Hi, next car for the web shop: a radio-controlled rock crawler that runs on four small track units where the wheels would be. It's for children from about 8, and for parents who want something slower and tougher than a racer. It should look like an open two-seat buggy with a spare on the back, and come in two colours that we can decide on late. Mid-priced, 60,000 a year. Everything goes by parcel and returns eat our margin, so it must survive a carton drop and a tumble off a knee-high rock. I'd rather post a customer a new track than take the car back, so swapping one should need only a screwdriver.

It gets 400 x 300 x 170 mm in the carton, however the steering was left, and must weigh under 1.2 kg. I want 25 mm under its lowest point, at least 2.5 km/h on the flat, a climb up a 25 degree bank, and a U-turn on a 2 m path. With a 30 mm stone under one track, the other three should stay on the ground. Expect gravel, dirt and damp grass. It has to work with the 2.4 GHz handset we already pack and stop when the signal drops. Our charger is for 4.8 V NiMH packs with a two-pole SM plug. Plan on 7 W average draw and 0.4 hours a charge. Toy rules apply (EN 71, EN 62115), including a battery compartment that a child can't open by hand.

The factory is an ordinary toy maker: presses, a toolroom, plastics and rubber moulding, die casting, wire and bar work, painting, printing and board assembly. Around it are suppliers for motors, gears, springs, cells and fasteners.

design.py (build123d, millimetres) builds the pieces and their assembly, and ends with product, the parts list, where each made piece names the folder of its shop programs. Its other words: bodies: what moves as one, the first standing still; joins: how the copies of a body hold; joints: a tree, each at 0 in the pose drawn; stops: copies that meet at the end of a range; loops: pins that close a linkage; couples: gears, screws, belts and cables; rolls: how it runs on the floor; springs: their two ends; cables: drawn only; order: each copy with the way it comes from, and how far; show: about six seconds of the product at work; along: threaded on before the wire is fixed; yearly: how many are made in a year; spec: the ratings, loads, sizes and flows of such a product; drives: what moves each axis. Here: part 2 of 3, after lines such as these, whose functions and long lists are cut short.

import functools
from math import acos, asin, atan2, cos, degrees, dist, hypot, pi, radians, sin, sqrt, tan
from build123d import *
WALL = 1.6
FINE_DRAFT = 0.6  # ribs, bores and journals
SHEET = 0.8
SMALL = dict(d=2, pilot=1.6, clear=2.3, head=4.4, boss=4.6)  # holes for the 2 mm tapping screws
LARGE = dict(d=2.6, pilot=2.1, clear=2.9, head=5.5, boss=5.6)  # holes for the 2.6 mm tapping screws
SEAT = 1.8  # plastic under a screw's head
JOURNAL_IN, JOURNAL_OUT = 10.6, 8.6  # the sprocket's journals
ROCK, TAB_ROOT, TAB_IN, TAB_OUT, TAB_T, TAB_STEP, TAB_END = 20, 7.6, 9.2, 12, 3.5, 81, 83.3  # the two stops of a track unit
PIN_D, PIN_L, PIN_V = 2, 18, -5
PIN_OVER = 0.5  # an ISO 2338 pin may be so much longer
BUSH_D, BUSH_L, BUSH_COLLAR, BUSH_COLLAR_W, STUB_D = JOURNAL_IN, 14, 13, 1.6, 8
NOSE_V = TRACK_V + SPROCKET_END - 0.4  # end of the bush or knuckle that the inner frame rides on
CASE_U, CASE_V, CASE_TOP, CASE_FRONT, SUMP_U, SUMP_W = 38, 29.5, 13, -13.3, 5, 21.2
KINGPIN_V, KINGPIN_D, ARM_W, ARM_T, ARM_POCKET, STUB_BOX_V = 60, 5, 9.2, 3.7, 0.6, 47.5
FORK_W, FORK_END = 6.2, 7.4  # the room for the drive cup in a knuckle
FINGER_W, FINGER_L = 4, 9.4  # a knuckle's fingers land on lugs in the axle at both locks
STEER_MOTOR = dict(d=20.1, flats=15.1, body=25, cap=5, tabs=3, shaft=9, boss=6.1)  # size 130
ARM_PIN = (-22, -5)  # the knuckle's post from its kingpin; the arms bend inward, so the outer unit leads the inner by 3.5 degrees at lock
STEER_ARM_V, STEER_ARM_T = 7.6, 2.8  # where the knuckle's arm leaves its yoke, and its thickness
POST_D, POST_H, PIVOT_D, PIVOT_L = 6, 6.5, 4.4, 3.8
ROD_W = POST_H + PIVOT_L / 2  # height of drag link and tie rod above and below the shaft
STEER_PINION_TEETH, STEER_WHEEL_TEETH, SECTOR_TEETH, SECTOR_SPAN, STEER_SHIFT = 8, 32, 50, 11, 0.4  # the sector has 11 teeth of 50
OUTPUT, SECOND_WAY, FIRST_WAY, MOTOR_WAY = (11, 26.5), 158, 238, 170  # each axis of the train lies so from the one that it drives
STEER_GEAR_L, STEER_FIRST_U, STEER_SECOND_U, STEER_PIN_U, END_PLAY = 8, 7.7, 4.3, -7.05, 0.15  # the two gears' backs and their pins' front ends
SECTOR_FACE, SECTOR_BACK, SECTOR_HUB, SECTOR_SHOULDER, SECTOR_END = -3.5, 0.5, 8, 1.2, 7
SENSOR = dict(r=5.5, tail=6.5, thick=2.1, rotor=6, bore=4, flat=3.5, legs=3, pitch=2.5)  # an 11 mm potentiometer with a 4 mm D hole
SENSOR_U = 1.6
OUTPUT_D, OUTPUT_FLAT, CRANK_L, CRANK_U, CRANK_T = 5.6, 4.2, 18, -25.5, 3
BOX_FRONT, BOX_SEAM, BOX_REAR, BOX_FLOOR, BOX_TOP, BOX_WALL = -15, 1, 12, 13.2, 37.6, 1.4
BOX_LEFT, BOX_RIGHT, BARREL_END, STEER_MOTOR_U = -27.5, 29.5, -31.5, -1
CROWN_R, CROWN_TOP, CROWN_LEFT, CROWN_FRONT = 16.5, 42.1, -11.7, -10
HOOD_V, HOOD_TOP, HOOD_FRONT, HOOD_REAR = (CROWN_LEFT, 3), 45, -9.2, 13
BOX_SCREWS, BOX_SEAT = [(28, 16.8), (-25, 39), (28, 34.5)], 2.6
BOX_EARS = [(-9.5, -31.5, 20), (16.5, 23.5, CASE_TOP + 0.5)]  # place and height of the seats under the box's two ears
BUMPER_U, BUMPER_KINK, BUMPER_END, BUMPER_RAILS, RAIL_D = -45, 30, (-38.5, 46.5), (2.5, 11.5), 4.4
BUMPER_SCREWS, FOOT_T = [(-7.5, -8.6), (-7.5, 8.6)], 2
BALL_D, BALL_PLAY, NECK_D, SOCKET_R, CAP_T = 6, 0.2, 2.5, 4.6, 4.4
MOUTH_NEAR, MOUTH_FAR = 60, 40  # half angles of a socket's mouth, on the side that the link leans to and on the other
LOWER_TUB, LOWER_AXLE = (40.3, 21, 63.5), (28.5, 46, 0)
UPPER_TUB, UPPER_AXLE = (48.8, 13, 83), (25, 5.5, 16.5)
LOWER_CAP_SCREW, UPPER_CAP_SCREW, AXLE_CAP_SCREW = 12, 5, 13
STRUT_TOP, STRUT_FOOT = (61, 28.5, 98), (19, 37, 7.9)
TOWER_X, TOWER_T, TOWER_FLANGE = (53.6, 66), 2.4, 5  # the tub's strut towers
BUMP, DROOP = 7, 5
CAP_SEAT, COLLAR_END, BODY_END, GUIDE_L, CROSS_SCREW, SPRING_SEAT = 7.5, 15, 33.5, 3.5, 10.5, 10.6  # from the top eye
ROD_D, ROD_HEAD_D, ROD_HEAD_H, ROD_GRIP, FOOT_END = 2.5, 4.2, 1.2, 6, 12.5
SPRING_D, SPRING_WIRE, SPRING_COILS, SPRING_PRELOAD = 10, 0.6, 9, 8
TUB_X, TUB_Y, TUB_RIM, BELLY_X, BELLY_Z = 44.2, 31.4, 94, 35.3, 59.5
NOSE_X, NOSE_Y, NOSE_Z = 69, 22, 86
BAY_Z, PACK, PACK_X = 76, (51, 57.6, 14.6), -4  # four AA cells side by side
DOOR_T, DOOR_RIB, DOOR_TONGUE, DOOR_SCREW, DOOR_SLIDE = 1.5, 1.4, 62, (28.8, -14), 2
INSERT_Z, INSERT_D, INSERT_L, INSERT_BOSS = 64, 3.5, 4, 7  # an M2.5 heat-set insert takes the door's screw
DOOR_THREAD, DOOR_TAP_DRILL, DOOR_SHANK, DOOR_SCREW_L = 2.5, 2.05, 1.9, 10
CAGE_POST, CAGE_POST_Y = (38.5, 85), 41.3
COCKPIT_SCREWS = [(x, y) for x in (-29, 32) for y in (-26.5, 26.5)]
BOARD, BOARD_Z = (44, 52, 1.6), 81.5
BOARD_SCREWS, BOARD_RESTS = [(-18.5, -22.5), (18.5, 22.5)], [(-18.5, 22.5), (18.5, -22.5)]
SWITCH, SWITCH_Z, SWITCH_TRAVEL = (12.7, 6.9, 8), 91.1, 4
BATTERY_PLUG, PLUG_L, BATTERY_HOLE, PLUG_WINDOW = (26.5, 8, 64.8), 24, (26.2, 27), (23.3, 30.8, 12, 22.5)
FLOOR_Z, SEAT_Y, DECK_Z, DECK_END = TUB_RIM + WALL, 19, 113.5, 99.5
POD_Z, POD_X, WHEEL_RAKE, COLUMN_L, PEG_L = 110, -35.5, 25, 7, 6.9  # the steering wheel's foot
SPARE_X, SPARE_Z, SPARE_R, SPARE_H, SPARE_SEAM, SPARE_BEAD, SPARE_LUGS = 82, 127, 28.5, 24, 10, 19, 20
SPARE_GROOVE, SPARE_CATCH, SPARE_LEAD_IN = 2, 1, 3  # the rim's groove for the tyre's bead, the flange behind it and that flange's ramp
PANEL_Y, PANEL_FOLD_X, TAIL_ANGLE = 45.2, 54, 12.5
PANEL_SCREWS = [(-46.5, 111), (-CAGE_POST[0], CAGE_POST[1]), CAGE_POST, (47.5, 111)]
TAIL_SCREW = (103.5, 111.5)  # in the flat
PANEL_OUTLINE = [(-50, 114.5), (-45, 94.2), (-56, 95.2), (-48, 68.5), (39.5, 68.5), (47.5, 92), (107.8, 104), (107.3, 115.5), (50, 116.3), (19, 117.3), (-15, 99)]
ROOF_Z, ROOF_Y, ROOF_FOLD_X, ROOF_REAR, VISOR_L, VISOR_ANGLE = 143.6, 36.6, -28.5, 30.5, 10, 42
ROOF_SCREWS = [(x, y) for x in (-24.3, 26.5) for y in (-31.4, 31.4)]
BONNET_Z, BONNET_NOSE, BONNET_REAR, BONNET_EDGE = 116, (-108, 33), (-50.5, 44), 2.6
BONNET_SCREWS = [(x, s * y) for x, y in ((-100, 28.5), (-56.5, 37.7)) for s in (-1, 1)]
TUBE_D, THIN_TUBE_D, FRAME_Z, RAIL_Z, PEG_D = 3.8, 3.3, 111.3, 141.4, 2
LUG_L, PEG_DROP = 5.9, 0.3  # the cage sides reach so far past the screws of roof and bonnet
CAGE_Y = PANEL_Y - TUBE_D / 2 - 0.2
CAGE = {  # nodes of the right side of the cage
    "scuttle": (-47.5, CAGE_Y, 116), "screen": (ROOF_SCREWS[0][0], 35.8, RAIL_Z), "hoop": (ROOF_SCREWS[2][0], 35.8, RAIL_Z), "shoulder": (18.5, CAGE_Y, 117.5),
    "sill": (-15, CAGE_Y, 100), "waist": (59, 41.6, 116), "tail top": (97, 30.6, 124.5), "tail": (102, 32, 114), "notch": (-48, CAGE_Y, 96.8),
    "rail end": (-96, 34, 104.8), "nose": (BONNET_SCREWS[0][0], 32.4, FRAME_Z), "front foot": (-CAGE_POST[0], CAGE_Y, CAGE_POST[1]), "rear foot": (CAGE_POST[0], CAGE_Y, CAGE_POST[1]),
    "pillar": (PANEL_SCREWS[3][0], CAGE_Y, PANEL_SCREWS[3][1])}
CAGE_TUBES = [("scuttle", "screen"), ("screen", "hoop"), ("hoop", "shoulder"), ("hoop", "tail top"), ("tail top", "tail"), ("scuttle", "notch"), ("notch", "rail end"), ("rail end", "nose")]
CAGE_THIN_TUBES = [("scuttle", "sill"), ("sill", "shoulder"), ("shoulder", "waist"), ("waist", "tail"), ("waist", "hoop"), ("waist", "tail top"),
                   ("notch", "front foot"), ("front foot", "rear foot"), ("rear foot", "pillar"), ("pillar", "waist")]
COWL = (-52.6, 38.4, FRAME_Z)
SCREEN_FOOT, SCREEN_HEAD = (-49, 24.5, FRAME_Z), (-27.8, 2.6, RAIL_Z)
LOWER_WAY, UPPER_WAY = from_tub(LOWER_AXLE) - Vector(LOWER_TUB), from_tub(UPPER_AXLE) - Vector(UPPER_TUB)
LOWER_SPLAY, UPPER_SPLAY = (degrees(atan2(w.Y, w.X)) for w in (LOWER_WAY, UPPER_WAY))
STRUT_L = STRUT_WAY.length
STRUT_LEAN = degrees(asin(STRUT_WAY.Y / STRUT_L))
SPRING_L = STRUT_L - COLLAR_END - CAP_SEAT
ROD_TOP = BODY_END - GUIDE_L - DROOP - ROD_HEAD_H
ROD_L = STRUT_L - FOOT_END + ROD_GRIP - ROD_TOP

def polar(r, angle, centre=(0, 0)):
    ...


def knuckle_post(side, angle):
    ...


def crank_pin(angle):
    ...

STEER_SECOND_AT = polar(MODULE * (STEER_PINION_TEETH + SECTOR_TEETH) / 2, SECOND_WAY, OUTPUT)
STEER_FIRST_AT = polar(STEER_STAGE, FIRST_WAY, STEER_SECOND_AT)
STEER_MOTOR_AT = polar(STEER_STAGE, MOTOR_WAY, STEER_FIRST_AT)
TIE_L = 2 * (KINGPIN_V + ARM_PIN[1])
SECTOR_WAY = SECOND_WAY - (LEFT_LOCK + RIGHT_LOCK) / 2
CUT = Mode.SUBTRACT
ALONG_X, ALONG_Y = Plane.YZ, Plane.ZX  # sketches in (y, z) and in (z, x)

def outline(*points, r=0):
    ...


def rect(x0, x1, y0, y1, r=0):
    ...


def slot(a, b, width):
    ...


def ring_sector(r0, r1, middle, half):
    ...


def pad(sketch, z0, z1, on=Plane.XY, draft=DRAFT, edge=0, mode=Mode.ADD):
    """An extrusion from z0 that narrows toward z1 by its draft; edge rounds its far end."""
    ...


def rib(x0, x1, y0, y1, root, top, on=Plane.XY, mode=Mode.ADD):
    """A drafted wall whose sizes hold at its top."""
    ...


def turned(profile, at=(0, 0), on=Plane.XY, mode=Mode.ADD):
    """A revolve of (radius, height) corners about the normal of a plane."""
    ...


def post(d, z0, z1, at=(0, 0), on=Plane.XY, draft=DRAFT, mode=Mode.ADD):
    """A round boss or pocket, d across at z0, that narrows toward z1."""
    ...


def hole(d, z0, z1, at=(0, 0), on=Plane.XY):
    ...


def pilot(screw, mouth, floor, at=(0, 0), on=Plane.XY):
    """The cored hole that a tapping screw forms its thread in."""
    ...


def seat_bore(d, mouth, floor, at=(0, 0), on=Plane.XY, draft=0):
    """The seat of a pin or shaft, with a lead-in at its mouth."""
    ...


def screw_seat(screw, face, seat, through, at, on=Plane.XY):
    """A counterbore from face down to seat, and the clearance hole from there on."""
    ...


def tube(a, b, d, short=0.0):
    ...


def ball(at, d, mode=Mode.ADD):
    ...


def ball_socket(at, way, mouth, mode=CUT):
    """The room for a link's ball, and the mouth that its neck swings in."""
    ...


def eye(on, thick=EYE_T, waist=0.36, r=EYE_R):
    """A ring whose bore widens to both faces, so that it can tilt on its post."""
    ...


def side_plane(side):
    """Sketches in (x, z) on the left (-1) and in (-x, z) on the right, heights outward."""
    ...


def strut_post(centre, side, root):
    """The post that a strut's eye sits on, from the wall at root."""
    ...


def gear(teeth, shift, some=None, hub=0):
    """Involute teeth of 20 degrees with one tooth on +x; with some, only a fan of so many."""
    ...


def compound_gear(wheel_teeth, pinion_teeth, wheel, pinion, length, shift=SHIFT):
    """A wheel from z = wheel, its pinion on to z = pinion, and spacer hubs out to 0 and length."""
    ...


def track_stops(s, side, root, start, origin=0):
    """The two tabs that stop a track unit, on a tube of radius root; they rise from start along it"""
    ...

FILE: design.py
# ---------------------------------------------------------------- steering
def make_knuckle():
    """About its kingpin, y outward. Turned over, it fits the other side."""
    top, nose = ARM_W - 0.2, NOSE_V - KINGPIN_V
    inner, outer = STEER_ARM_V, STEER_ARM_V + STEER_ARM_T
    with BuildPart() as knuckle:
        with BuildSketch() as yoke:
            with BuildLine():
                round_end = CenterArc((0, 0), 4.6, 165, 210)
                Polyline(round_end @ 0, (-7.4, 9.6), (7.4, 9.6), round_end @ 1)
            make_face()
        for s in (-1, 1):
            pad(yoke.sketch, 0, s * top)
            pad(rect(-FINGER_W / 2, FINGER_W / 2, -FINGER_L, 0), s * (FORK_W - 0.5), s * top, draft=0)
        pad(rect(-FORK_W, FORK_W, -9, 9), -FINGER_L - 0.5, FORK_END, ALONG_Y, mode=CUT)
        for s in (-1, 1):
            turned([(0, s * top), (KINGPIN_D / 2, s * top), (KINGPIN_D / 2 - 0.04, s * (ARM_W + ARM_T - 0.3)), (KINGPIN_D / 2 - 0.3, s * (ARM_W + ARM_T)), (0, s * (ARM_W + ARM_T))])
            for a, b in ((1.7, 0.5), (0.5, 1.7)):
                pad(rect(-a, a, -b, b), s * (ARM_W + ARM_T), s * (ARM_W + ARM_T - 2), draft=0, mode=CUT)
            pad(outline((-6, inner), (-6, outer), (-14.3, outer), (ARM_PIN[0] - STEER_ARM_T / 2, ARM_PIN[1] + 1), (ARM_PIN[0] + STEER_ARM_T / 2, ARM_PIN[1]), (-12.5, inner)), 0, s * 4)
            post(POST_D, 0, s * POST_H, ARM_PIN)
            post(PIVOT_D, s * POST_H, s * (POST_H + PIVOT_L), ARM_PIN, draft=FINE_DRAFT)
            track_stops(s, 1, 5.2, KINGPIN_V + 8.2, KINGPIN_V)
            for k in (-1, 1):  # cores the root of each stop
                pad(outline(*[(k * u, v) for u, v in ((6.8, 10.4), (8, 10.4), (10.4, 13.2), (10.4, 15.2), (6.8, 15.2))]), s * (TAB_T + 0.1), s * 0.9, mode=CUT)
        turned([(0, 8.5), (6.6, 8.5), (6.6, nose - 4.05), (JOURNAL_IN / 2, nose - 4), (JOURNAL_IN / 2, nose - 0.3), (JOURNAL_IN / 2 - 0.3, nose), (0, nose)], on=ALONG_Y)
        post(STUB_D + 0.52, 7, nose, on=ALONG_Y, draft=FINE_DRAFT, mode=CUT)
        for s in (-1, 1):
            pilot(SMALL, s * (POST_H + PIVOT_L), 0, ARM_PIN)
    return knuckle.part


def make_tie_rod():
    with BuildPart() as rod:
        for s in (-1, 1):
            pad(rect(-1.9, 1.9, -TIE_L / 2 + 3, TIE_L / 2 - 3), 0, s * 1.6, edge=0.7)
        for side in (-1, 1):
            eye(Plane((0, side * TIE_L / 2, 0)), PIVOT_L - 0.4, 0.04, 4.2)
    return rod.part


DRAG_EYE = Vector(crank_pin(0)) - Vector(*knuckle_post(1, 0), ROD_W)  # the crank's eye from the knuckle's


def make_drag_link():
    x, y, z = DRAG_EYE
    with BuildPart() as link:
        with BuildSketch() as bow:
            with BuildLine():
                front = Spline((-3.4, -0.5), (x - 0.2, y / 2), (x - 1.3, y + 3.2), tangents=((-0.2, -1), (0, -1)))
                back = Spline((2.6, -2), (x + 4.4, y / 2), (x + 1.3, y + 3.2), tangents=((-0.5, -1), (0, -1)))
                Line(front @ 1, back @ 1)
                Line(front @ 0, back @ 0)
            make_face()
        pad(bow.sketch, -1.3, 1.3, draft=0)
        eye(Plane.XY, 2.8, 0.25, 4.2)
        eye(Plane((x, y, z), x_dir=(0, 1, 0), z_dir=(1, 0, 0)), 2.8, 0.25, 4.2)
    return link.part


def box_body(t, end, crown_end):
    """The steering box from its seam to end, t inside its skin, with the crown over its gears."""
    pad(rect(BOX_LEFT + t, BOX_RIGHT - t, BOX_FLOOR + t, BOX_TOP - t, 2.6 - t), BOX_SEAM, end, ALONG_X, FINE_DRAFT, 0 if t else 0.6)
    with BuildSketch() as arch:
        with Locations(OUTPUT):
            Circle(CROWN_R - t)
        add(rect(BOX_LEFT, BOX_RIGHT, BOX_TOP - 2.5, 2 * BOX_TOP), mode=Mode.INTERSECT)
    for crown in (arch.sketch, rect(CROWN_LEFT + t, OUTPUT[0], BOX_TOP - 3, CROWN_TOP - t)):
        pad(crown, BOX_SEAM, crown_end, ALONG_X, FINE_DRAFT)


def barrel_outline(t):
    v, w = STEER_MOTOR_AT
    left, right, low, high, c = v - 9.5 + t, v + 11 - t, w - 11.8 + t, w + 11.8 - t, 4.4 - t * 0.6
    return outline((left + c, low), (right - c, low), (right, low + c), (right, high - c), (right - c, high), (left + c, high), (left, high - c), (left, low + c), r=0.8)


def hood(t):
    """The leads rise into it from the housing, t inside its skin."""
    pad(rect(HOOD_V[0] + t, HOOD_V[1] - t, BOX_TOP + 1, HOOD_TOP - t, 0.5), BOX_SEAM, HOOD_FRONT + t, ALONG_X, FINE_DRAFT)


def box_ear(k, root, inner):
    """A foot of the steering box; the slot for its screw opens away from the seam."""
    u, v, w = BOX_EARS[k]
    out, more = 1 if u > root else -1, abs(u - root) * tan(radians(FINE_DRAFT))
    pad(rect(v - 3.3, inner, w - more + 0.01, w + SEAT + more - 0.01), root, u + out * 3, ALONG_X, FINE_DRAFT)
    pad(slot((u, v), (u + out * 4, v), LARGE["clear"]), w - 0.2, w + SEAT + 0.2, draft=0, mode=CUT)


@functools.cache
def steering_housing_skin():
    with BuildPart() as skin:
        box_body(0, BOX_FRONT, CROWN_FRONT)
        hood(0)
        pad(barrel_outline(0), BOX_FRONT + 1, BARREL_END, ALONG_X, FINE_DRAFT)
        turned([(0, BARREL_END), (7.6, BARREL_END), (6.6, BARREL_END - 1.6), (4.2, BARREL_END - 1.6), (3.8, BARREL_END - 2.8), (2.6, BARREL_END - 2.8), (2.4, BARREL_END - 2), (0, BARREL_END - 2)], STEER_MOTOR_AT, ALONG_X)
        pad(slot(polar(5, -90, STEER_MOTOR_AT), polar(8.4, -90, STEER_MOTOR_AT), 4.6), BARREL_END, BARREL_END - 1.2, ALONG_X, 10)
        for angle in (60, 115):
            post(2.2, BARREL_END, BARREL_END + 0.5, polar(9.6, angle, STEER_MOTOR_AT), ALONG_X, 10, CUT)
        post(9, BOX_FRONT + 1, CRANK_U + CRANK_T + 2.3, OUTPUT, ALONG_X)
        post(5.6, BOX_FRONT + 1, BOX_FRONT - 1.6, STEER_SECOND_AT, ALONG_X)
        post(2.4, BOX_FRONT - 1.6, STEER_PIN_U - PIN_OVER - 1.4, STEER_SECOND_AT, ALONG_X, mode=CUT)
        for at in BOX_SCREWS:
            post(7, BOX_SEAM, BOX_FRONT + 0.8, at, ALONG_X, FINE_DRAFT)
            screw_seat(SMALL, BOX_FRONT - 1, BOX_SEAM - BOX_SEAT, BOX_SEAM, at, ALONG_X)
    return skin.part


def standing(d, top, at, root=BOX_FRONT):
    """A boss inside the housing, d across at its top; it is cut from the housing's room."""
    post(d + 2 * (top - root) * tan(radians(FINE_DRAFT)), root, top, at, ALONG_X, FINE_DRAFT, CUT)


def make_steering_housing():
    v, w = STEER_MOTOR_AT
    first, second, thrust = STEER_FIRST_U - STEER_GEAR_L - END_PLAY, STEER_SECOND_U - STEER_GEAR_L - END_PLAY, SECTOR_FACE - END_PLAY
    with BuildPart() as room:
        box_body(BOX_WALL, BOX_FRONT + WALL, CROWN_FRONT + WALL)
        pad(barrel_outline(BOX_WALL), BOX_FRONT + 2, BARREL_END + WALL, ALONG_X, FINE_DRAFT)
        hood(BOX_WALL)
        for at in BOX_SCREWS:
            standing(6.8, BOX_SEAM, at)
        standing(8.6, thrust, OUTPUT)
        standing(4.6, second, STEER_SECOND_AT)
        standing(4, first, STEER_FIRST_AT, BARREL_END)  # this boss and a rib hold the motor by its flats
        flat, tail = STEER_MOTOR["flats"] / 2 + 0.16, STEER_MOTOR_U - STEER_MOTOR["body"] - 0.1
        rib(v - 10, v - flat, w - 0.6, w + 0.6, BARREL_END, BOX_FRONT + 9, ALONG_X, CUT)
        for s, level in ((-1, w), (1, STEER_FIRST_AT[1])):
            rib(*sorted((v + s * 4, v + s * 11)), level - 0.6, level + 0.6, BARREL_END, tail, ALONG_X, CUT)
    with BuildPart() as roof:  # the hood runs on over the cover, so that the leads are laid in with their plug on
        pad(rect(*HOOD_V, CROWN_TOP + 0.05, HOOD_TOP, 0.5), BOX_SEAM, HOOD_REAR, ALONG_X, FINE_DRAFT)
        rib(HOOD_V[0] + BOX_WALL, HOOD_V[1] - BOX_WALL, BOX_TOP, HOOD_TOP - BOX_WALL, HOOD_REAR, BOX_SEAM, ALONG_X, CUT)
    with BuildPart() as housing:
        add(steering_housing_skin())
        add(room.part, mode=CUT)
        add(roof.part)
        for s in (-1, 1):  # two posts take the corners of the sensor
            corner, (inner, edge, outer) = (OUTPUT[0] + 4, OUTPUT[0] + SENSOR["tail"]), (OUTPUT[1] + s * (SENSOR["r"] + more) for more in (-1, 0.05, 1.3))
            rib(*corner, *sorted((inner, outer)), BOX_FRONT + 1, SENSOR_U - 0.05, ALONG_X)
            pad(rect(*corner, edge, outer), SENSOR_U - 0.05, SENSOR_U + SENSOR["thick"], ALONG_X, 3)
        box_ear(0, BOX_SEAM, BOX_LEFT + 0.7)
        for top, at in ((first, STEER_FIRST_AT), (second, STEER_SECOND_AT)):
            seat_bore(PIN_D + 0.04, top, STEER_PIN_U - PIN_OVER - 0.15, at, ALONG_X)
        seat_bore(OUTPUT_D + 0.4, thrust, CRANK_U, OUTPUT, ALONG_X, FINE_DRAFT)
        for at, d in zip(BOX_SCREWS, (4.1, 4.1, 4.5)):
            post(d, BOX_SEAM, BOX_SEAM - 1, at, ALONG_X, 10, CUT)
    return housing.part


@functools.cache
def steering_cover_skin():
    with BuildPart() as skin:
        box_body(0, BOX_REAR, BOX_REAR - 0.7)
        for at in BOX_SCREWS:
            post(7, BOX_SEAM, BOX_SEAM + (6.4 if at[0] > 0 else 5.2), at, ALONG_X)
    return skin.part


def make_steering_cover():
    back, sensor = STEER_FIRST_U + END_PLAY, SENSOR_U + SENSOR["thick"] + 0.1
    with BuildPart() as room:
        box_body(BOX_WALL, BOX_REAR - WALL, BOX_REAR - 0.7 - BOX_WALL)
        for at in BOX_SCREWS[::2]:
            post(5.6, BOX_REAR, BOX_SEAM, at, ALONG_X, FINE_DRAFT, CUT)
        for at, d, end in ((STEER_FIRST_AT, 4.6, back), (STEER_SECOND_AT, 5.8, back + END_PLAY), (OUTPUT, 8, sensor)):
            post(d, BOX_REAR, end, at, ALONG_X, mode=CUT)
    with BuildPart() as cover:
        add(steering_cover_skin())
        add(room.part, mode=CUT)
        collar = Pos(*STEER_MOTOR_AT) * ring_sector(STEER_MOTOR["boss"] / 2 - 0.05, 4.8, MOTOR_WAY, 115)  # centres the motor by its boss and holds it in its barrel
        pad(collar, BOX_REAR - 1, STEER_MOTOR_U + 0.1, ALONG_X, FINE_DRAFT)
        spacer = Pos(*STEER_SECOND_AT) * ring_sector(1.4, 2.7, FIRST_WAY - 180, 120)  # reaches past the first gear to the back of the second
        pad(spacer, back + END_PLAY, STEER_SECOND_U + END_PLAY, ALONG_X, FINE_DRAFT)
        box_ear(1, BOX_REAR - 1, BOX_EARS[1][1] + 3.3)
        for mouth, at in ((back, STEER_FIRST_AT), (back + END_PLAY, STEER_SECOND_AT)):
            seat_bore(PIN_D + 0.04, mouth, STEER_PIN_U + PIN_L + 0.05, at, ALONG_X)
        seat_bore(SENSOR["bore"] + 0.3, sensor, BOX_REAR - WALL, OUTPUT, ALONG_X, FINE_DRAFT)
        for at in BOX_SCREWS:  # spigots set the cover to the housing
            post(4, BOX_SEAM, BOX_SEAM - 0.9, at, ALONG_X, 10)
            pilot(SMALL, BOX_SEAM - 0.9, BOX_SEAM + 4.1, at, ALONG_X)
    return cover.part


def make_steering_gear():
    with BuildPart() as wheel:
        compound_gear(STEER_WHEEL_TEETH, STEER_PINION_TEETH, 0, STEER_GEAR_L, STEER_GEAR_L, STEER_SHIFT)
    return wheel.part


def output_flat(more=0.0):
    with BuildSketch() as sketch:
        Circle((OUTPUT_D - 0.4 + more) / 2)
        Rectangle(OUTPUT_FLAT + more, 10, mode=Mode.INTERSECT)
    return sketch.sketch


def sensor_bore(less=0.0):
    """The D of the sensor's rotor."""
    with BuildSketch() as sketch:
        Circle((SENSOR["bore"] - less) / 2)
        add(rect(SENSOR["flat"] - (SENSOR["bore"] + less) / 2, 5, -5, 5), mode=CUT)
    return sketch.sketch


def make_steering_sector():
    """z runs along the car as the axle's x. Its hub bears forward on the housing and the crank rearward; its rear end turns the sensor"""
    shoulder = CRANK_U + CRANK_T + 2
    with BuildPart() as sector:
        pad(gear(SECTOR_TEETH, -STEER_SHIFT, SECTOR_SPAN, 3), SECTOR_FACE, SECTOR_BACK, Plane.XY.rotated((0, 0, SECTOR_WAY)), 0)
        post(SECTOR_HUB, SECTOR_FACE, SECTOR_BACK)
        post(OUTPUT_D + 0.2, SECTOR_FACE, shoulder, draft=FINE_DRAFT)
        post(OUTPUT_D, SECTOR_BACK, SECTOR_SHOULDER)
        pad(sensor_bore(0.02), SECTOR_SHOULDER, SECTOR_END, draft=FINE_DRAFT, edge=0.3)
        pad(output_flat(), shoulder, CRANK_U + 0.1, draft=FINE_DRAFT)
        pilot(SMALL, CRANK_U, CRANK_U + 16)
        post(1.5, SECTOR_END, CRANK_U + 18, (-0.2, 0), draft=FINE_DRAFT, mode=CUT)
    return sector.part


def make_steering_crank():
    """z as the sector's; the pin hangs toward -y."""
    pin, shoulder = (0, -CRANK_L), CRANK_U + CRANK_T + 2
    with BuildPart() as crank:
        pad(slot((0, 0), pin, 6.4), CRANK_U + CRANK_T, CRANK_U, draft=0)
        pad(rect(-0.7, 0.7, 2 - CRANK_L, -3.5), CRANK_U, CRANK_U - 0.8)
        post(9, CRANK_U + CRANK_T, CRANK_U - 2.9)
        post(9, CRANK_U + CRANK_T, shoulder)
        post(5.6, CRANK_U - 2.9, CRANK_U - 1.4, mode=CUT)
        post(6.2, CRANK_U, CRANK_U - 1, pin)
        post(6.2, CRANK_U + CRANK_T, CRANK_U + CRANK_T + 1.4, pin)
        post(PIVOT_D, CRANK_U - 1, CRANK_U - 1 - PIVOT_L, pin, draft=FINE_DRAFT)
        pad(output_flat(0.08), shoulder, CRANK_U + 0.1, draft=FINE_DRAFT, mode=CUT)
        hole(SMALL["clear"], CRANK_U - 2, CRANK_U + 1)
        pilot(SMALL, CRANK_U - 1 - PIVOT_L, shoulder, pin)
    return crank.part


def make_steering_sensor():
    """Its three legs point along x"""
    r, tail, thick = SENSOR["r"], SENSOR["tail"], SENSOR["thick"]
    with BuildPart() as sensor:
        post(2 * r, 0, thick, draft=0)
        pad(rect(0, tail, -r, r), 0, thick, draft=0)
        hole(SENSOR["rotor"] + 0.06, 0, thick)
        with GridLocations(0, SENSOR["pitch"], 1, 3):
            pad(rect(tail, tail + SENSOR["legs"], -0.4, 0.4), thick / 2 - 0.15, thick / 2 + 0.15, draft=0)
    return sensor.part


def make_steering_sensor_rotor():
    with BuildPart() as rotor:
        post(SENSOR["rotor"], 0, SENSOR["thick"], draft=0)
        pad(sensor_bore(), 0, SENSOR["thick"], draft=0, mode=CUT)
    return rotor.part


SKID = [(BUMPER_U - 0.4, BUMPER_RAILS[0]), (BUMPER_U - 0.1, -5), (-23, -CASE_TOP - FOOT_T - 0.2)]  # the skid plate's front face


def make_bumper():
    """In the front axle's frame."""
    corners = [(BUMPER_END[0], -BUMPER_END[1]), (BUMPER_U, -BUMPER_KINK), (BUMPER_U, BUMPER_KINK), BUMPER_END]
    with BuildPart() as skid:
        pad(outline(*[(w, u) for u, w in (*SKID, (-3.5, -CASE_TOP - FOOT_T + 0.04), (-3.5, -CASE_TOP - 0.04), (-23.5, -CASE_TOP + 0.17), (BUMPER_U + 2, -3.8), (BUMPER_U + 1.6, BUMPER_RAILS[0]))]), -20, 20, ALONG_Y, 0)
        pad(outline((-50, -17), (0, -13.4), (0, 13.4), (-50, 17)), -20, 10, draft=0, mode=Mode.INTERSECT)
        with GridLocations(0, 8.2, 1, 3):
            pad(rect(-3, 3, -11.5, -6.5, 1), -20, BUMPER_U, ALONG_X, mode=CUT)
        with GridLocations(0, 8, 1, 4):  # rivet heads
            post(2.2, BUMPER_U + 0.5, BUMPER_U - 0.9, (0, -2.4), ALONG_X, 20)
    with BuildPart() as bumper:
        for w in BUMPER_RAILS:
            for a, b in zip(corners, corners[1:]):
                tube((*a, w), (*b, w), RAIL_D, 0.2)
            for at in corners:
                ball((*at, w), RAIL_D + 0.1)
        for s in (-1, 1):  # the rails end flat
            u, end = BUMPER_END[0], BUMPER_END[1] + 0.9
            pad(outline(*[(u + du, s * (end + dv)) for du, dv in ((-4, -0.1), (0, 0), (4, -0.1), (4, 3), (-4, 3))]), -2, 16, draft=0, mode=CUT)
        for v in (-29, -10, 10, 29):
            tube((BUMPER_U, v, BUMPER_RAILS[0]), (BUMPER_U, v, BUMPER_RAILS[1]), 3.2)
        pad(rect(1.2 - BUMPER_KINK, BUMPER_KINK - 1.2, -0.25, 2.35), BUMPER_U - 0.2, CASE_FRONT - 0.2, ALONG_X, FINE_DRAFT)
        pad(rect(-12, 12, 0.1, 1.95), CASE_FRONT - 0.2, CASE_FRONT + 2, ALONG_X, 0)
        with GridLocations(0, 4, 1, 13):
            pad(rect(-0.8, 0.8, 1, 3.2), BUMPER_U + 1, CASE_FRONT - 6, ALONG_X, FINE_DRAFT)
        add(skid.part)
        for at in BUMPER_SCREWS:
            hole(LARGE["clear"], -20, -CASE_TOP + 1, at)
    return bumper.part


# ---------------------------------------------------------------- suspension
def ball_ends(length, shoulder):
    for s in (-1, 1):
        ball((s * length / 2, 0, 0), BALL_D)
        turned([(0, s * (length / 2 - 2)), (NECK_D / 2, s * (length / 2 - 2)), (NECK_D / 2, s * (length / 2 - 5.5)), (shoulder / 2, s * (length / 2 - 10)), (0, s * (length / 2 - 10))], on=ALONG_X)
        hole(1.6, -BALL_D, BALL_D, (s * length / 2, 0))  # cores the ball
        hole(BALL_D, s * (length + BALL_D - 0.9) / 2, s * (length + BALL_D), on=ALONG_X)  # a flat for the gate


def make_lower_link():
    with BuildPart() as link:
        tube((10 - LOWER_WAY.length / 2, 0, 0), (LOWER_WAY.length / 2 - 10, 0, 0), 4)
        ball_ends(LOWER_WAY.length, 4)
    return link.part


def make_upper_link():
    end = UPPER_WAY.length / 2 - 10.5
    with BuildPart() as link:
        for s in (-1, 1):
            pad(slot((-end, 0), (end, 0), BALL_D), 0, s * 1.9, edge=0.6)
        ball_ends(UPPER_WAY.length, 3.2)
        for x in (-7.4, 0, 7.4):
            for s in (-1, 1):
                pad(slot((x - 1.7, 0), (x + 1.7, 0), 2.2), s * 1.9, 0, mode=CUT)
    return link.part


def link_cap(sockets, screws, splay):
    """It closes two ball sockets from below z = 0; their mouths open toward x."""
    end = max(sockets, screws)
    pad(slot((0, -end), (0, end), 2 * SOCKET_R - 0.4), 0, -CAP_T, edge=0.8)
    for side in (-1, 1):
        ball_socket((0, side * sockets, 0), side * splay, MOUTH_NEAR)
        screw_seat(SMALL, -CAP_T, -SEAT, 0, (0, side * screws))


def make_lower_link_cap():
    with BuildPart() as cap:
        link_cap(LOWER_TUB[1], LOWER_CAP_SCREW, LOWER_SPLAY)
        pad(rect(-SOCKET_R - 1, -1.4, -6.3, 6.3), 0, -1.7, draft=0, mode=CUT)  # the door's tongue lies here
        pad(slot((1.4, -6), (1.4, 6), 2.6), -CAP_T, -WALL, mode=CUT)
    return cap.part


def make_upper_link_cap():
    with BuildPart() as cap:
        link_cap(UPPER_TUB[1], UPPER_CAP_SCREW, UPPER_SPLAY)
    return cap.part


def make_axle_link_cap():
    with BuildPart() as cap:
        link_cap(UPPER_AXLE[1], AXLE_CAP_SCREW, -UPPER_SPLAY)
    return cap.part


# A strut's pieces lie along z, from the top eye at 0 downward to the foot's; y points outward.
EYE_PLANE = Plane((0, 0, 0), x_dir=(1, 0, 0), z_dir=(0, cos(radians(STRUT_LEAN)), sin(radians(STRUT_LEAN))))
FOOT_EYE_PLANE = Plane((0, 0, STRUT_L), x_dir=(1, 0, 0), z_dir=EYE_PLANE.z_dir)


def make_strut_cap():
    end = ROD_TOP - BUMP
    with BuildPart() as cap:
        turned([(0, 3.2), (1.5, 3.2), (1.9, 5.9), (4.3, 6.2), (4.3, CAP_SEAT - 0.05), (2.35, CAP_SEAT), (2.3, end - 0.35), (2, end - 0.05), (0, end)])
        eye(EYE_PLANE)
        hole(SMALL["pilot"], -3, 3, (CROSS_SCREW, 0), ALONG_Y)
    return cap.part


def make_strut_body():
    with BuildPart() as body:
        turned([(2.8, CAP_SEAT), (4.3, CAP_SEAT), (4.4, COLLAR_END - 1.5), (SPRING_SEAT / 2, COLLAR_END - 1.5), (SPRING_SEAT / 2, COLLAR_END), (4.1, COLLAR_END), (3.8, BODY_END - 0.6), (3.2, BODY_END),
                (ROD_D / 2 + 0.1, BODY_END), (ROD_D / 2 + 0.1, BODY_END - GUIDE_L), (2.25, BODY_END - GUIDE_L), (2.48, CAP_SEAT + 0.3)])
        pad(rect(-3, 3, 4.1, 6), CAP_SEAT, COLLAR_END - 1.5, draft=0, mode=CUT)  # a flat under the cross screw
        hole(SMALL["clear"], 0, 5, (CROSS_SCREW, 0), ALONG_Y)
    return body.part


def make_strut_rod():
    """Its head stops in the body, and its knurled end is pressed into the foot"""
    with BuildPart() as rod:
        turned(ROD_PROFILE)
    return rod.part


ROD_PROFILE = [(0, ROD_TOP), (ROD_HEAD_D / 2 - 0.3, ROD_TOP), (ROD_HEAD_D / 2, ROD_TOP + 0.3), (ROD_HEAD_D / 2, ROD_TOP + ROD_HEAD_H), (ROD_D / 2, ROD_TOP + ROD_HEAD_H),
               (ROD_D / 2, ROD_TOP + ROD_L - 0.3), (ROD_D / 2 - 0.3, ROD_TOP + ROD_L), (0, ROD_TOP + ROD_L)]


def make_strut_foot():
    spigot = SPRING_D / 2 - SPRING_WIRE + 0.045  # the last coil of the spring grips it
    shape = [(0, 3.2), (1.5, 3.2), (1.9, 5.8), (SPRING_SEAT / 2, 6.2), (SPRING_SEAT / 2, CAP_SEAT - 0.02), (spigot, CAP_SEAT), (spigot, CAP_SEAT + 0.8), (spigot - 0.4, CAP_SEAT + 1.2),
             (3.2, CAP_SEAT + 1.3), (3, FOOT_END - 0.05), (ROD_D / 2 + 0.3, FOOT_END), (ROD_D / 2 - 0.025, FOOT_END - 0.3), (ROD_D / 2 - 0.025, FOOT_END - ROD_GRIP), (0, FOOT_END - ROD_GRIP)]
    with BuildPart() as foot:
        turned([(r, STRUT_L - s) for r, s in shape])
        eye(FOOT_EYE_PLANE)
    return foot.part


def make_strut_spring():
    with BuildPart() as spring:
        turned([(SPRING_D / 2 - SPRING_WIRE, 0), (SPRING_D / 2, 0), (SPRING_D / 2, SPRING_L), (SPRING_D / 2 - SPRING_WIRE, SPRING_L)])
    return spring.part


# ---------------------------------------------------------------- chassis, in the car's frame
def tub_body(t):
    """The tub, t inside its skin."""
    with BuildPart() as body:
        pad(rect(t - TUB_X, TUB_X - t, t - TUB_Y, TUB_Y - t, 3 - t), TUB_RIM, LOWER_TUB[2] + t, draft=FINE_DRAFT)
        pad(rect(t - NOSE_X, NOSE_X - t, t - NOSE_Y, NOSE_Y - t, 3 - t), TUB_RIM, NOSE_Z + t)
        for e in (-1, 1):
            pad(rect(e * 40, e * (UPPER_TUB[0] + SOCKET_R - t), t - UPPER_TUB[1] - SOCKET_R, UPPER_TUB[1] + SOCKET_R - t, 2.6 - t), NOSE_Z + 2, UPPER_TUB[2] + t)
    return body.part


@functools.cache
def tub_room():
    with BuildPart() as room:
        add(tub_body(WALL))
        pad(rect(-BELLY_X, BELLY_X, -40, 40), BELLY_Z, BAY_Z + WALL, draft=FINE_DRAFT, mode=CUT)
        for e in (-1, 1):
            for side in (-1, 1):
                for (x, y, z), screw in ((LOWER_TUB, LOWER_CAP_SCREW), (UPPER_TUB, UPPER_CAP_SCREW)):
                    post(2 * SOCKET_R, z, z + 4.4, (e * x, side * y), draft=3, mode=CUT)
                    pad(rect(e * (x + 1), e * (x + 6), side * y - 5.5, side * y + 5.5), z, z + 5.4, draft=3, mode=CUT)
                    post(SMALL["boss"], z, z + 6, (e * x, side * screw), mode=CUT)
        for at in COCKPIT_SCREWS:
            pad(slot(at, (at[0], 2 * at[1]), LARGE["boss"] + 0.2), BAY_Z, TUB_RIM, draft=FINE_DRAFT, mode=CUT)
        for at in BOARD_SCREWS + BOARD_RESTS:
            post(SMALL["boss"] if at in BOARD_SCREWS else 3, BAY_Z, BOARD_Z, at, mode=CUT)
        back = NOSE_X - WALL - 0.2 - SWITCH[2]  # the switch's cradle
        for side in (-1, 1):
            a, b = sorted((side * (SWITCH[0] / 2 + 0.15), side * (SWITCH[0] / 2 + 1.35)))
            rib(back - 1.3, NOSE_X, a, b, NOSE_Z, TUB_RIM, mode=CUT)
            a, b = sorted((side * 5.6, side * (SWITCH[0] / 2 + 1)))
            rib(back - 1.3, back - 0.15, a, b, NOSE_Z, TUB_RIM - 0.5, mode=CUT)
    return room.part

def make_chassis_tub():
    inside = BELLY_X - WALL
    with BuildPart() as bay:
        pad(rect(-inside, inside, -29.4, 29.4, 1), BELLY_Z, BAY_Z, draft=FINE_DRAFT)
        post(INSERT_BOSS + 0.3, BAY_Z, INSERT_Z, DOOR_SCREW, draft=FINE_DRAFT, mode=CUT)
        rib(DOOR_SCREW[0], inside + 1, DOOR_SCREW[1] - 0.6, DOOR_SCREW[1] + 0.6, BAY_Z, INSERT_Z + 1, mode=CUT)
        for x in (PACK_X - PACK[0] / 2 - 1.5, PACK_X + PACK[0] / 2 + 0.3):  # ribs keep the pack in its place
            for y0, y1 in ((-30, -24), (19, 30)):
                rib(x, x + 1.2, y0, y1, BAY_Z, BELLY_Z + 3, mode=CUT)
        x, y, z = BATTERY_PLUG  # the plug lies in a cradle
        rib(x + 3.5, inside + 1, y - 0.6, y + 0.6, BAY_Z, BELLY_Z + 3, mode=CUT)
        rib(x - 4.7, x + 3.6, y - 0.6, y + 0.6, BAY_Z, z + 4.1, mode=CUT)
    with BuildPart() as tub:
        add(tub_body(0))
        pad(rect(-BELLY_X, BELLY_X, 0.35 - TUB_Y, TUB_Y - 0.35, 1.5), LOWER_TUB[2] + 0.5, BELLY_Z, draft=FINE_DRAFT)
        add(tub_room(), mode=CUT)
        add(bay.part, mode=CUT)
        for e in (-1, 1):
            for side in (-1, 1):
                (x0, x1), face = TOWER_X, NOSE_Y + 0.2 + TOWER_T
                for inner, end, edge in ((NOSE_Y + 0.2, STRUT_TOP[2] + 4.6, 0.6), (NOSE_Y - 1, NOSE_Z + 1, 0)):
                    pad(rect(e * x0, e * x1, side * inner, side * face), TUB_RIM, end, edge=edge)
                    pad(rect(e * (x0 + 0.4), e * (x0 + 2.4), side * (face - 1), side * (face + TOWER_FLANGE)), TUB_RIM, end + (1 if end < TUB_RIM else -1))
                strut_post((e * STRUT_TOP[0], *STRUT_TOP[1:]), side, NOSE_Y + 1)
                at = (-side * e * CAGE_POST[0], CAGE_POST[1])
                post(5.4, TUB_Y - 1, CAGE_POST_Y, at, side_plane(side))
                pad(rect(at[0] - 0.8, at[0] + 0.8, CAGE_POST[1], TUB_RIM - 0.5), TUB_Y - 1, CAGE_POST_Y - 1.5, side_plane(side), FINE_DRAFT)  # braces the post
                pilot(SMALL, CAGE_POST_Y, TUB_Y, at, side_plane(side))
                for (x, y, z), screw, splay in ((LOWER_TUB, LOWER_CAP_SCREW, LOWER_SPLAY), (UPPER_TUB, UPPER_CAP_SCREW, UPPER_SPLAY)):
                    ball_socket((e * x, side * y, z), 90 - e * (90 - side * splay), MOUTH_FAR)
                    pilot(SMALL, z, z + 4.9, (e * x, side * screw))
            pad(slot((e * 62, -e * 11.6), (e * 62, -e * 15.4), 6.4), NOSE_Z + WALL, NOSE_Z, draft=0, mode=CUT)  # a motor's plug passes here
        pad(slot((-62, -7), (-62, 3), 6.4), NOSE_Z + WALL, NOSE_Z, draft=0, mode=CUT)  # the steering's plug
        for opening in (rect(*PLUG_WINDOW, 0.8), slot(BATTERY_HOLE, (BATTERY_HOLE[0], PLUG_WINDOW[2] + 4), 4.4)):  # the board's battery lead passes with its socket on
            pad(opening, BAY_Z, BAY_Z + WALL, draft=0, mode=CUT)
        pad(rect(-BELLY_X - 1, 1 - inside, -6.3, 6.3), BELLY_Z, LOWER_TUB[2], mode=CUT)  # the door's tongue
        pad(rect(NOSE_X - 3, NOSE_X + 1, -4.6, 4.6), TUB_RIM, SWITCH_Z - 2, mode=CUT)  # the switch's lever
        for at in COCKPIT_SCREWS:
            pilot(LARGE, TUB_RIM, BAY_Z + WALL, at)
        for at in BOARD_SCREWS:
            pilot(SMALL, BOARD_Z, BAY_Z - 0.5, at)
        hole(INSERT_D, INSERT_Z, INSERT_Z + INSERT_L, DOOR_SCREW)
        post(INSERT_D - 0.3, INSERT_Z + INSERT_L, BAY_Z, DOOR_SCREW, mode=CUT)
    return tub.part


def make_battery_door(tapped=True):
    tongue = DOOR_TONGUE
    with BuildPart() as door:
        pad(rect(-BELLY_X, BELLY_X - 1.5, -30.8, 30.8, 2), BELLY_Z, BELLY_Z - DOOR_T, draft=0)
        for side in (-1, 1):
            pad(rect(-26, 18, side * 28, side * 29.2), BELLY_Z, BELLY_Z + DOOR_RIB, draft=0)
        with GridLocations(0, (PACK[1] - PACK[2]) / 3, 1, 4):  # a rib under each cell
            pad(rect(-26, 18, -0.6, 0.6), BELLY_Z, BELLY_Z + DOOR_RIB, draft=0)
        pad(rect(-BELLY_X, WALL - BELLY_X, -6, 6), BELLY_Z, tongue + 1.3, draft=0)
        pad(rect(-BELLY_X - DOOR_SLIDE - 0.3, -BELLY_X, -6, 6), tongue, tongue + 1.3, draft=0)
        with Locations(*[(x, 0) for x in range(-18, 19, 6)]):
            pad(slot((0, -20), (0, 20), 2), BELLY_Z - DOOR_T, BELLY_Z - DOOR_T + 0.4, draft=0, mode=CUT)
        post(5.6, BELLY_Z, INSERT_Z, DOOR_SCREW)  # it bears on the insert, and takes the loosened screw's thread
        post(DOOR_THREAD + 0.5, INSERT_Z, BELLY_Z, DOOR_SCREW, mode=CUT)
        hole(DOOR_THREAD if tapped else DOOR_TAP_DRILL, BELLY_Z - DOOR_T, BELLY_Z, DOOR_SCREW)  # the screw's thread runs through this one, which then keeps it in the door
    return door.part


def lofted(rows, y, t):
    """A body through rows (z, front, back, half width, corner radius), t inside its skin."""
    heights = [r[0] for r in rows[:-1]] + [rows[-1][0] - t]
    loft([Plane.XY.offset(z) * rect(x0 + t * 1.1, x1 - t, y - w + t, y + w - t, max(r - t, 0.5)) for z, (_, x0, x1, w, r) in zip(heights, rows)], ruled=True)


SEAT_BACK = [(TUB_RIM, 4, 28.5, 15, 4), (112, 9.5, 27.5, 14.4, 4), (122, 13.2, 26.8, 12.6, 4), (125.5, 15.2, 26, 9, 3.4)]
HEADREST = [(118, 15.6, 25.8, 7.8, 3.2), (134.5, 18.2, 25.2, 7, 3), (137.5, 19.4, 24.4, 5.2, 2.3)]
CUSHION = [(TUB_RIM, -15, 12, 13.6, 4), (99.5, -14.5, 11.5, 13.2, 4), (101, -13, 11, 12, 3.4)]
POD = [(TUB_RIM, -43.5, POD_X + 3.8, 6.2, 2.8), (POD_Z, -43, POD_X + 3.4, 5.8, 2.8)]
DASH = [(TUB_RIM, -45, -37.5, 39.5, 2.2), (111, -44.6, -38.2, 39, 2.2), (113.2, -44, -39.4, 38.2, 2.1)]


def deck_outline(t):
    return outline(*[(x, s * (y - t)) for s in (1, -1) for x, y in ((27.2 + t, 39.8), (52, 39.2), (DECK_END - t, 28.4))[::s]], r=2.6 - t)


@functools.cache
def cockpit_body(t):
    """All that rises from the cockpit's floor, t inside its skin."""
    with BuildPart() as body:
        pad(rect(t - NOSE_X, -41, t - NOSE_Y + 0.2, NOSE_Y - 0.2 - t, 3 - t), TUB_RIM, 109 - t)
        lofted(DASH, 0, t)
        lofted(POD, -SEAT_Y, t)
        pad(rect(-41, 10, t - 4, 4 - t, 2.2 - t), TUB_RIM, 102.5 - t)
        for side in (-1, 1):
            for rows in (CUSHION, SEAT_BACK, HEADREST):
                lofted(rows, side * SEAT_Y, t)
        pad(deck_outline(t), TUB_RIM, DECK_Z - t)
        pad(rect(31 + t, 55 - t, t - 20, 20 - t, 3 - t), DECK_Z - 3, DECK_Z + 5 - t, draft=12)
        post(26 - 2 * t, DECK_Z - 3, SPARE_Z + 6 - t, (SPARE_X, 0), draft=3)
    return body.part


def make_cockpit():
    with BuildPart() as room:
        add(cockpit_body(1.5))
        for at in COCKPIT_SCREWS[2:]:
            post(8.8, DECK_Z, TUB_RIM, at, draft=FINE_DRAFT, mode=CUT)
        post(LARGE["boss"], SPARE_Z + 6, SPARE_Z - 2, (SPARE_X, 0), mode=CUT)
        post(5.4, POD_Z, POD_Z - 5.5, (POD_X, -SEAT_Y), mode=CUT)
    with BuildPart() as cockpit:
        pad(rect(-TUB_X, 30, -40.6, 40.6, 2), TUB_RIM, FLOOR_Z, draft=0)
        add(cockpit_body(0))
        for y in (-SEAT_Y, SEAT_Y):
            for s in (-1, 1):  # bolsters
                for a, b in (((6, y + s * 10.4, 100), (13.2, y + s * 8.8, 120.5)), ((-10, y + s * 9.2, 100.6), (6.5, y + s * 9.2, 100.6))):
                    tube(a, b, 4.4)
                ball((13.2, y + s * 8.8, 120.5), 4.5)
                ball((-10, y + s * 9.2, 100.6), 4.5)
            pad(outline((100.4, 5.2), (112.6, 8.9), (113.2, 10.4), (100.4, 7)), y - 9.6, y + 9.6, ALONG_Y, 0)  # the lower pad of the back ends in a seam
        for x in range(35, 52, 4):
            pad(slot((x, -15), (x, 15), 1.6), DECK_Z + 4.5, DECK_Z + 6, draft=0)
        for side in (-1, 1):
            for x in range(42, 67, 6):
                pad(slot((x, side * 24), (x, side * 32), 2), DECK_Z - 0.5, DECK_Z + 1, draft=0)
        add(room.part, mode=CUT)
        pad(rect(TUB_X, DECK_END + 5, -45, 45), TUB_RIM, DECK_Z - 6.5, mode=CUT)
        for side in (-1, 1):  # these walls close the rear of the tub
            rib(TUB_X - 1.5, TUB_X - 0.3, *sorted((side * (NOSE_Y - 1), side * 38.3)), DECK_Z - 1, TUB_RIM)
            a, b = sorted((side * (NOSE_Y - WALL), side * (NOSE_Y - 0.2)))
            rib(TUB_X - 1, NOSE_X - 0.2, a, b, DECK_Z - 1, TUB_RIM)
        rib(NOSE_X - 1.4, NOSE_X - 0.2, 0.2 - NOSE_Y, NOSE_Y - 0.2, DECK_Z - 1, TUB_RIM)
        rib(NOSE_X - 7, NOSE_X - 1, -0.6, 0.6, DECK_Z - 1, SWITCH_Z + SWITCH[1] / 2 + 0.05)  # holds the switch down
        for at in COCKPIT_SCREWS:
            screw_seat(LARGE, DECK_Z + 2 if at[0] > 0 else FLOOR_Z + 1, FLOOR_Z, TUB_RIM, at)
        pilot(LARGE, SPARE_Z + 6, SPARE_Z - 1, (SPARE_X, 0))
        hole(2.6, POD_Z - 4.4, POD_Z, (POD_X, -SEAT_Y))
    return cockpit.part


def make_steering_wheel():
    """It faces z; its peg stands behind it, upright in the car."""
    down, back = Vector(0, -cos(radians(WHEEL_RAKE)), -sin(radians(WHEEL_RAKE))), Vector(0, 0, -COLUMN_L)
    with BuildPart() as wheel:
        turned([polar(1.35, a, (9.6, 0)) for a in range(0, 360, 60)])
        for a in (90, 200, 340):
            for s in (-1, 1):
                pad(slot(polar(1, a), polar(8.9, a), 2), 0, s * 0.8)
        turned([(0, 1.6), (2.1, 1.6), (2.4, 0), (2, -8.6), (0, -8.6)])
        pad(rect(-1.2, 1.2, -2.7, 0), -7.8, 0.6)
        tube(back, back + down * PEG_L, 2.5)
    return wheel.part


def make_spare_tyre():
    """It lies on its side, from z = 0 up."""
    r, h, seam = SPARE_R - 1, SPARE_H - 1, SPARE_SEAM
    with BuildPart() as tyre:
        turned([(r - 2.6, 0), (r - 1.2, 0), (r, 2.5), (r + 0.2, seam), (r - 0.1, h - 3), (r - 2.4, h), (SPARE_BEAD + 1.6, h), (SPARE_BEAD, h - 1), (SPARE_BEAD - 0.2, h - 3), (SPARE_BEAD - 3, h - 3),
                (SPARE_BEAD - 3, h - 5), (SPARE_BEAD + 1.6, h - 5), (SPARE_BEAD + 2.2, h - 2), (r - 3.2, h - 2), (r - 2.8, h - 4)])
        with PolarLocations(0, SPARE_LUGS):
            pad(outline((r - 1, seam + 3.4), (SPARE_R, seam + 3.4), (SPARE_R - 0.2, h - 2.2), (r - 2, SPARE_H), (r - 4.6, SPARE_H), (r - 5.2, h - 1), (r - 1.5, h - 2)), -2.1, 2.1, Plane.XZ, 0)
        turned([(r - 1, seam), (SPARE_R, seam), (SPARE_R, seam + 2), (r - 1, seam + 2)])
        with PolarLocations(0, 3 * SPARE_LUGS):
            pad(outline((r - 1, 3), (SPARE_R - 0.4, 3), (SPARE_R - 0.2, seam), (r - 1, seam)), -0.9, 0.9, Plane.XZ, 0)
    return tyre.part


def make_spare_rim():
    """In the tyre's frame: the tyre's bead snaps in between its lip and its back flange, and its hub is screwed to the deck."""
    top, bead = SPARE_H - 1.2, SPARE_H - 4
    bore, seat, back = SPARE_BEAD - 4.4, SPARE_BEAD - 2.6, bead - SPARE_GROOVE
    end = back - 0.5 - SPARE_LEAD_IN
    with BuildPart() as rim:
        turned([(bore + 0.1, end), (SPARE_BEAD - 3.1, end), (seat + SPARE_CATCH, back - 0.5), (seat + SPARE_CATCH, back), (seat, back), (seat, bead),
                (SPARE_BEAD - 0.3, bead), (SPARE_BEAD - 0.3, top), (SPARE_BEAD - 2, top), (bore, bead + 0.6), (bore, bead)])
        with PolarLocations(0, 6):
            for s in (-1, 1):
                pad(slot((3.4, s * 0.9), (SPARE_BEAD - 3.4, s * 2.6), 1.7), bead, top - 0.3, draft=0)
        post(8.6, bead, top)
        post(8.6, bead, 6, draft=FINE_DRAFT)
        screw_seat(LARGE, top, 6 + SEAT, 6, (0, 0))
    return rim.part


# ---------------------------------------------------------------- cage, in the car's frame, and panels
TAIL_WAY = Vector(cos(radians(TAIL_ANGLE)), -sin(radians(TAIL_ANGLE)), 0)
FOLD_R, FOLD_K = 2, 0.43


def fold_allowance(angle):
    return radians(angle) * (FOLD_R + FOLD_K * SHEET)


def fold_place(x, angle):
    """Takes what lies past a fold from the flat to its place."""
    half = fold_allowance(angle) / 2
    return Pos(x - half, 0, -FOLD_R) * Rot(0, angle, 0) * Pos(-x - half, 0, FOLD_R)


LEFT_PANEL = Plane((0, -PANEL_Y, 0), x_dir=(1, 0, 0), z_dir=(0, -1, 0)).location
_x, _y, _z = (LEFT_PANEL * fold_place(PANEL_FOLD_X, TAIL_ANGLE) * Pos(*TAIL_SCREW)).position
TAIL_BOSS = Plane((_x, -_y, _z), x_dir=-TAIL_WAY, z_dir=(-TAIL_WAY.Y, TAIL_WAY.X, 0))  # under the right panel's last screw
CAGE_LUGS = [(CAGE["nose"], BONNET_SCREWS[1], BONNET_Z - SHEET), (CAGE["screen"], ROOF_SCREWS[1], ROOF_Z), (CAGE["hoop"], ROOF_SCREWS[3], ROOF_Z)]  # node, screw and seat of each
BRIDGE_PEGS = [(x, screw[1] - LUG_L, z - PEG_DROP) for (x, _, z), screw, _ in CAGE_LUGS]


def cage_side(drilled):
    """The right one."""
    for tubes, d in ((CAGE_TUBES, TUBE_D), (CAGE_THIN_TUBES, THIN_TUBE_D)):
        for a, b in tubes:
            tube(CAGE[a], CAGE[b], d, 0.35)
    for name, at in CAGE.items():
        if name not in ("front foot", "rear foot", "pillar"):
            ball(at, TUBE_D + 0.3)
    right = side_plane(1)
    for x, z in PANEL_SCREWS:
        through = z == CAGE_POST[1]
        post(5.2, CAGE_Y, PANEL_Y, (-x, z), right)
        post(5.2, CAGE_Y, CAGE_POST_Y - (0 if through else 0.6), (-x, z), right)
        hole(SMALL["clear" if through else "pilot"], 38, 48, (-x, z), right)
    x, y, z = TAIL_BOSS.from_local_coords((0, 0, -2))
    for end in (y + 2.7, y - 3.2):
        post(5.8, CAGE["tail"][1], end, (-x, z), right)
    post(7, 0, 2, on=TAIL_BOSS, draft=0, mode=CUT)
    if drilled:
        hole(SMALL["pilot"], 1, -8, on=TAIL_BOSS)
    x, y, z = CAGE["tail top"]
    post(TUBE_D - 0.3, y, 0.05, (-x, z), right, FINE_DRAFT)  # half of the rear cross tube
    for (node, screw, seat), (x, y, z) in zip(CAGE_LUGS, BRIDGE_PEGS):
        pad(rect(-x - 2.4, 2.4 - x, z - 2.25, z + 2.25, 1), node[1] + 0.8, y, right, FINE_DRAFT)
        post(4.4, z + 1, seat, screw, draft=0)
        hole(SMALL["pilot"], z - 3, seat, screw)
        hole(PEG_D + 0.3, y - 1, y + 2.9, (-x, z), right)


def make_right_cage_side(drilled=True):
    with BuildPart() as side:
        cage_side(drilled)
    return side.part


def make_left_cage_side(drilled=True):
    with BuildPart() as side:
        cage_side(drilled)
        mirror(about=Plane.XZ, mode=Mode.REPLACE)
    return side.part


def flip(p):
    return p[0], -p[1], p[2]


BRIDGE_NOSE = (BRIDGE_PEGS[0][0], BRIDGE_PEGS[0][1] - 3, FRAME_Z)
BRIDGE_TUBES = [(p, flip(p)) for p in (BRIDGE_NOSE, COWL, *[(x, y + 0.2, RAIL_Z) for x, y, _ in BRIDGE_PEGS[1:]])] + [((ROOF_SCREWS[1][0], 0, RAIL_Z), (ROOF_SCREWS[3][0], 0, RAIL_Z))]
BRIDGE_PAIRS = [(BRIDGE_NOSE, COWL), (SCREEN_FOOT, SCREEN_HEAD)]


def make_cage_bridge():
    """The frames under bonnet and roof, joined by the V of the windscreen; its pegs are shut in between the cage sides."""
    with BuildPart() as bridge:
        for a, b in BRIDGE_TUBES:
            tube(a, b, THIN_TUBE_D + 0.2 * (a[1] != 0), 0.35)
        for a, b in BRIDGE_PAIRS:
            for ends in ((a, b), (flip(a), flip(b))):
                tube(*ends, THIN_TUBE_D - 0.1, 0.2)
        for (x, y, z), cross in ((SCREEN_FOOT, COWL[0]), (SCREEN_HEAD, ROOF_SCREWS[0][0])):
            for side in (-1, 1):
                tube((x, side * y, z), (cross, side * y, z), THIN_TUBE_D - 0.3, 0.2)
                ball((x, side * y, z), THIN_TUBE_D + 0.1)
        for at in (COWL, flip(COWL)):
            ball(at, TUBE_D)
        for at in (*BONNET_SCREWS[2:], BRIDGE_NOSE[:2], flip(BRIDGE_NOSE)[:2]):
            post(SMALL["boss"], FRAME_Z, BONNET_Z - SHEET if at in BONNET_SCREWS else FRAME_Z + 2, at)
            post(SMALL["boss"], FRAME_Z, FRAME_Z - 2, at)
        for x, y, z in BRIDGE_PEGS:
            for side in (-1, 1):
                turned([(0, y - 1.6), (1.3, y - 1.6), (1.3, y - 0.1), (PEG_D / 2, y - 0.05), (PEG_D / 2, y + 2.3), (PEG_D / 2 - 0.3, y + 2.6), (0, y + 2.65)], (-side * x, z), side_plane(side))
        for at in BONNET_SCREWS[2:]:
            hole(SMALL["pilot"], 100, 150, at)
    return bridge.part


def folded(flat, x, angle):
    """A sheet from its flat, folded down along the line at x."""
    half = fold_allowance(angle) / 2
    pad(flat & rect(-200, x - half, -200, 200), 0, SHEET, draft=0)
    pad(flat & rect(x + half, 200, -200, 200), 0, SHEET, Plane(fold_place(x, angle)), 0)
    strip = (flat & rect(x - half, x + half, -200, 200)).bounding_box()
    revolve(Plane.YZ.offset(x - half) * rect(strip.min.Y, strip.max.Y, 0, SHEET), Axis((x - half, 0, -FOLD_R), (0, 1, 0)), angle)


def row(a, b, last, count, width):
    """Slots from a to b, repeated until a has reached last."""
    steps = [[(q - p) * k / (count - 1) for p, q in zip(a, last)] for k in range(count)]
    return [((a[0] + dx, a[1] + dy), (b[0] + dx, b[1] + dy), width) for dx, dy in steps]


def pierced(blank, slots, screws):
    with BuildSketch() as sketch:
        add(blank)
        add([slot(*s) for s in slots], mode=CUT)
        with Locations(*screws):
            Circle(SMALL["clear"] / 2, mode=CUT)
    return sketch.sketch


PANEL_CORNER = 1
PANEL_SLOTS = (row((37.2, 77.6), (32.6, 71.4), (-27.4, 77.6), 14, 2.1) + row((-12.4, 93.8), (-16.2, 89.8), (-38.4, 105.8), 7, 2.1)
               + row((-44.4, 89.8), (-50.6, 90.6), (-38.8, 72.4), 5, 2.3) + row((56.2, 111.2), (58.6, 111.2), (74.2, 111.2), 3, 1.7)[1:] + [((57.6, 111.2), (58.8, 111.2), 1.7)])
ROOF_OUTLINE = [(-ROOF_REAR, -ROOF_Y), (1.4 - ROOF_FOLD_X, -ROOF_Y), (VISOR_L - ROOF_FOLD_X, -4), (VISOR_L - ROOF_FOLD_X, 4), (1.4 - ROOF_FOLD_X, ROOF_Y), (-ROOF_REAR, ROOF_Y)]  # x runs forward
ROOF_CORNER = 1
ROOF_SLOTS = [s for k in (-1, 1) for s in row((5, k * 33.6), (9, k * 33.6), (-15, k * 33.6), 3, 1.5) + row((17, k * 23), (24, k * 23), (14.5, k * 27), 2, 1.5)]
ROOF_HOLES = [(-x, y) for x, y in ROOF_SCREWS]


def side_panel():
    folded(pierced(outline(*PANEL_OUTLINE, r=PANEL_CORNER), PANEL_SLOTS, PANEL_SCREWS + [TAIL_SCREW]), PANEL_FOLD_X, TAIL_ANGLE)


def make_left_side_panel():
    with BuildPart() as panel:
        side_panel()
    return panel.part


def make_right_side_panel():
    with BuildPart() as panel:
        side_panel()
        mirror(about=Plane.XZ, mode=Mode.REPLACE)
    return panel.part


def make_roof():
    with BuildPart() as roof:
        folded(pierced(outline(*ROOF_OUTLINE, r=ROOF_CORNER), ROOF_SLOTS, ROOF_HOLES), -ROOF_FOLD_X, VISOR_ANGLE)
    return roof.part


BONNET_SLOTS = [s for k in (-1, 1) for s in row((-61, k * 37.2), (-62.6, k * 30.8), (-93.5, k * 30.4), 9, 1.9) + row((-53.5, k * 8), (-59, k * 8), (-53.5, k * 15), 3, 1.6)
                + row((-53.5, k * 26.5), (-58, k * 26.5), (-53.5, k * 30), 2, 1.6)]
LOUVRES = [[(x + dx, k * y * f) for k in (1, -1) for dx, y in (((5, 16), (0, 10), (-1.5, 0)) if k > 0 else ((0, 10), (5, 16)))] for x, f in ((-69.5, 1), (-79, 0.88), (-88.5, 0.76))]
LOUVRE_W, LOUVRE_R = 2, 0.4
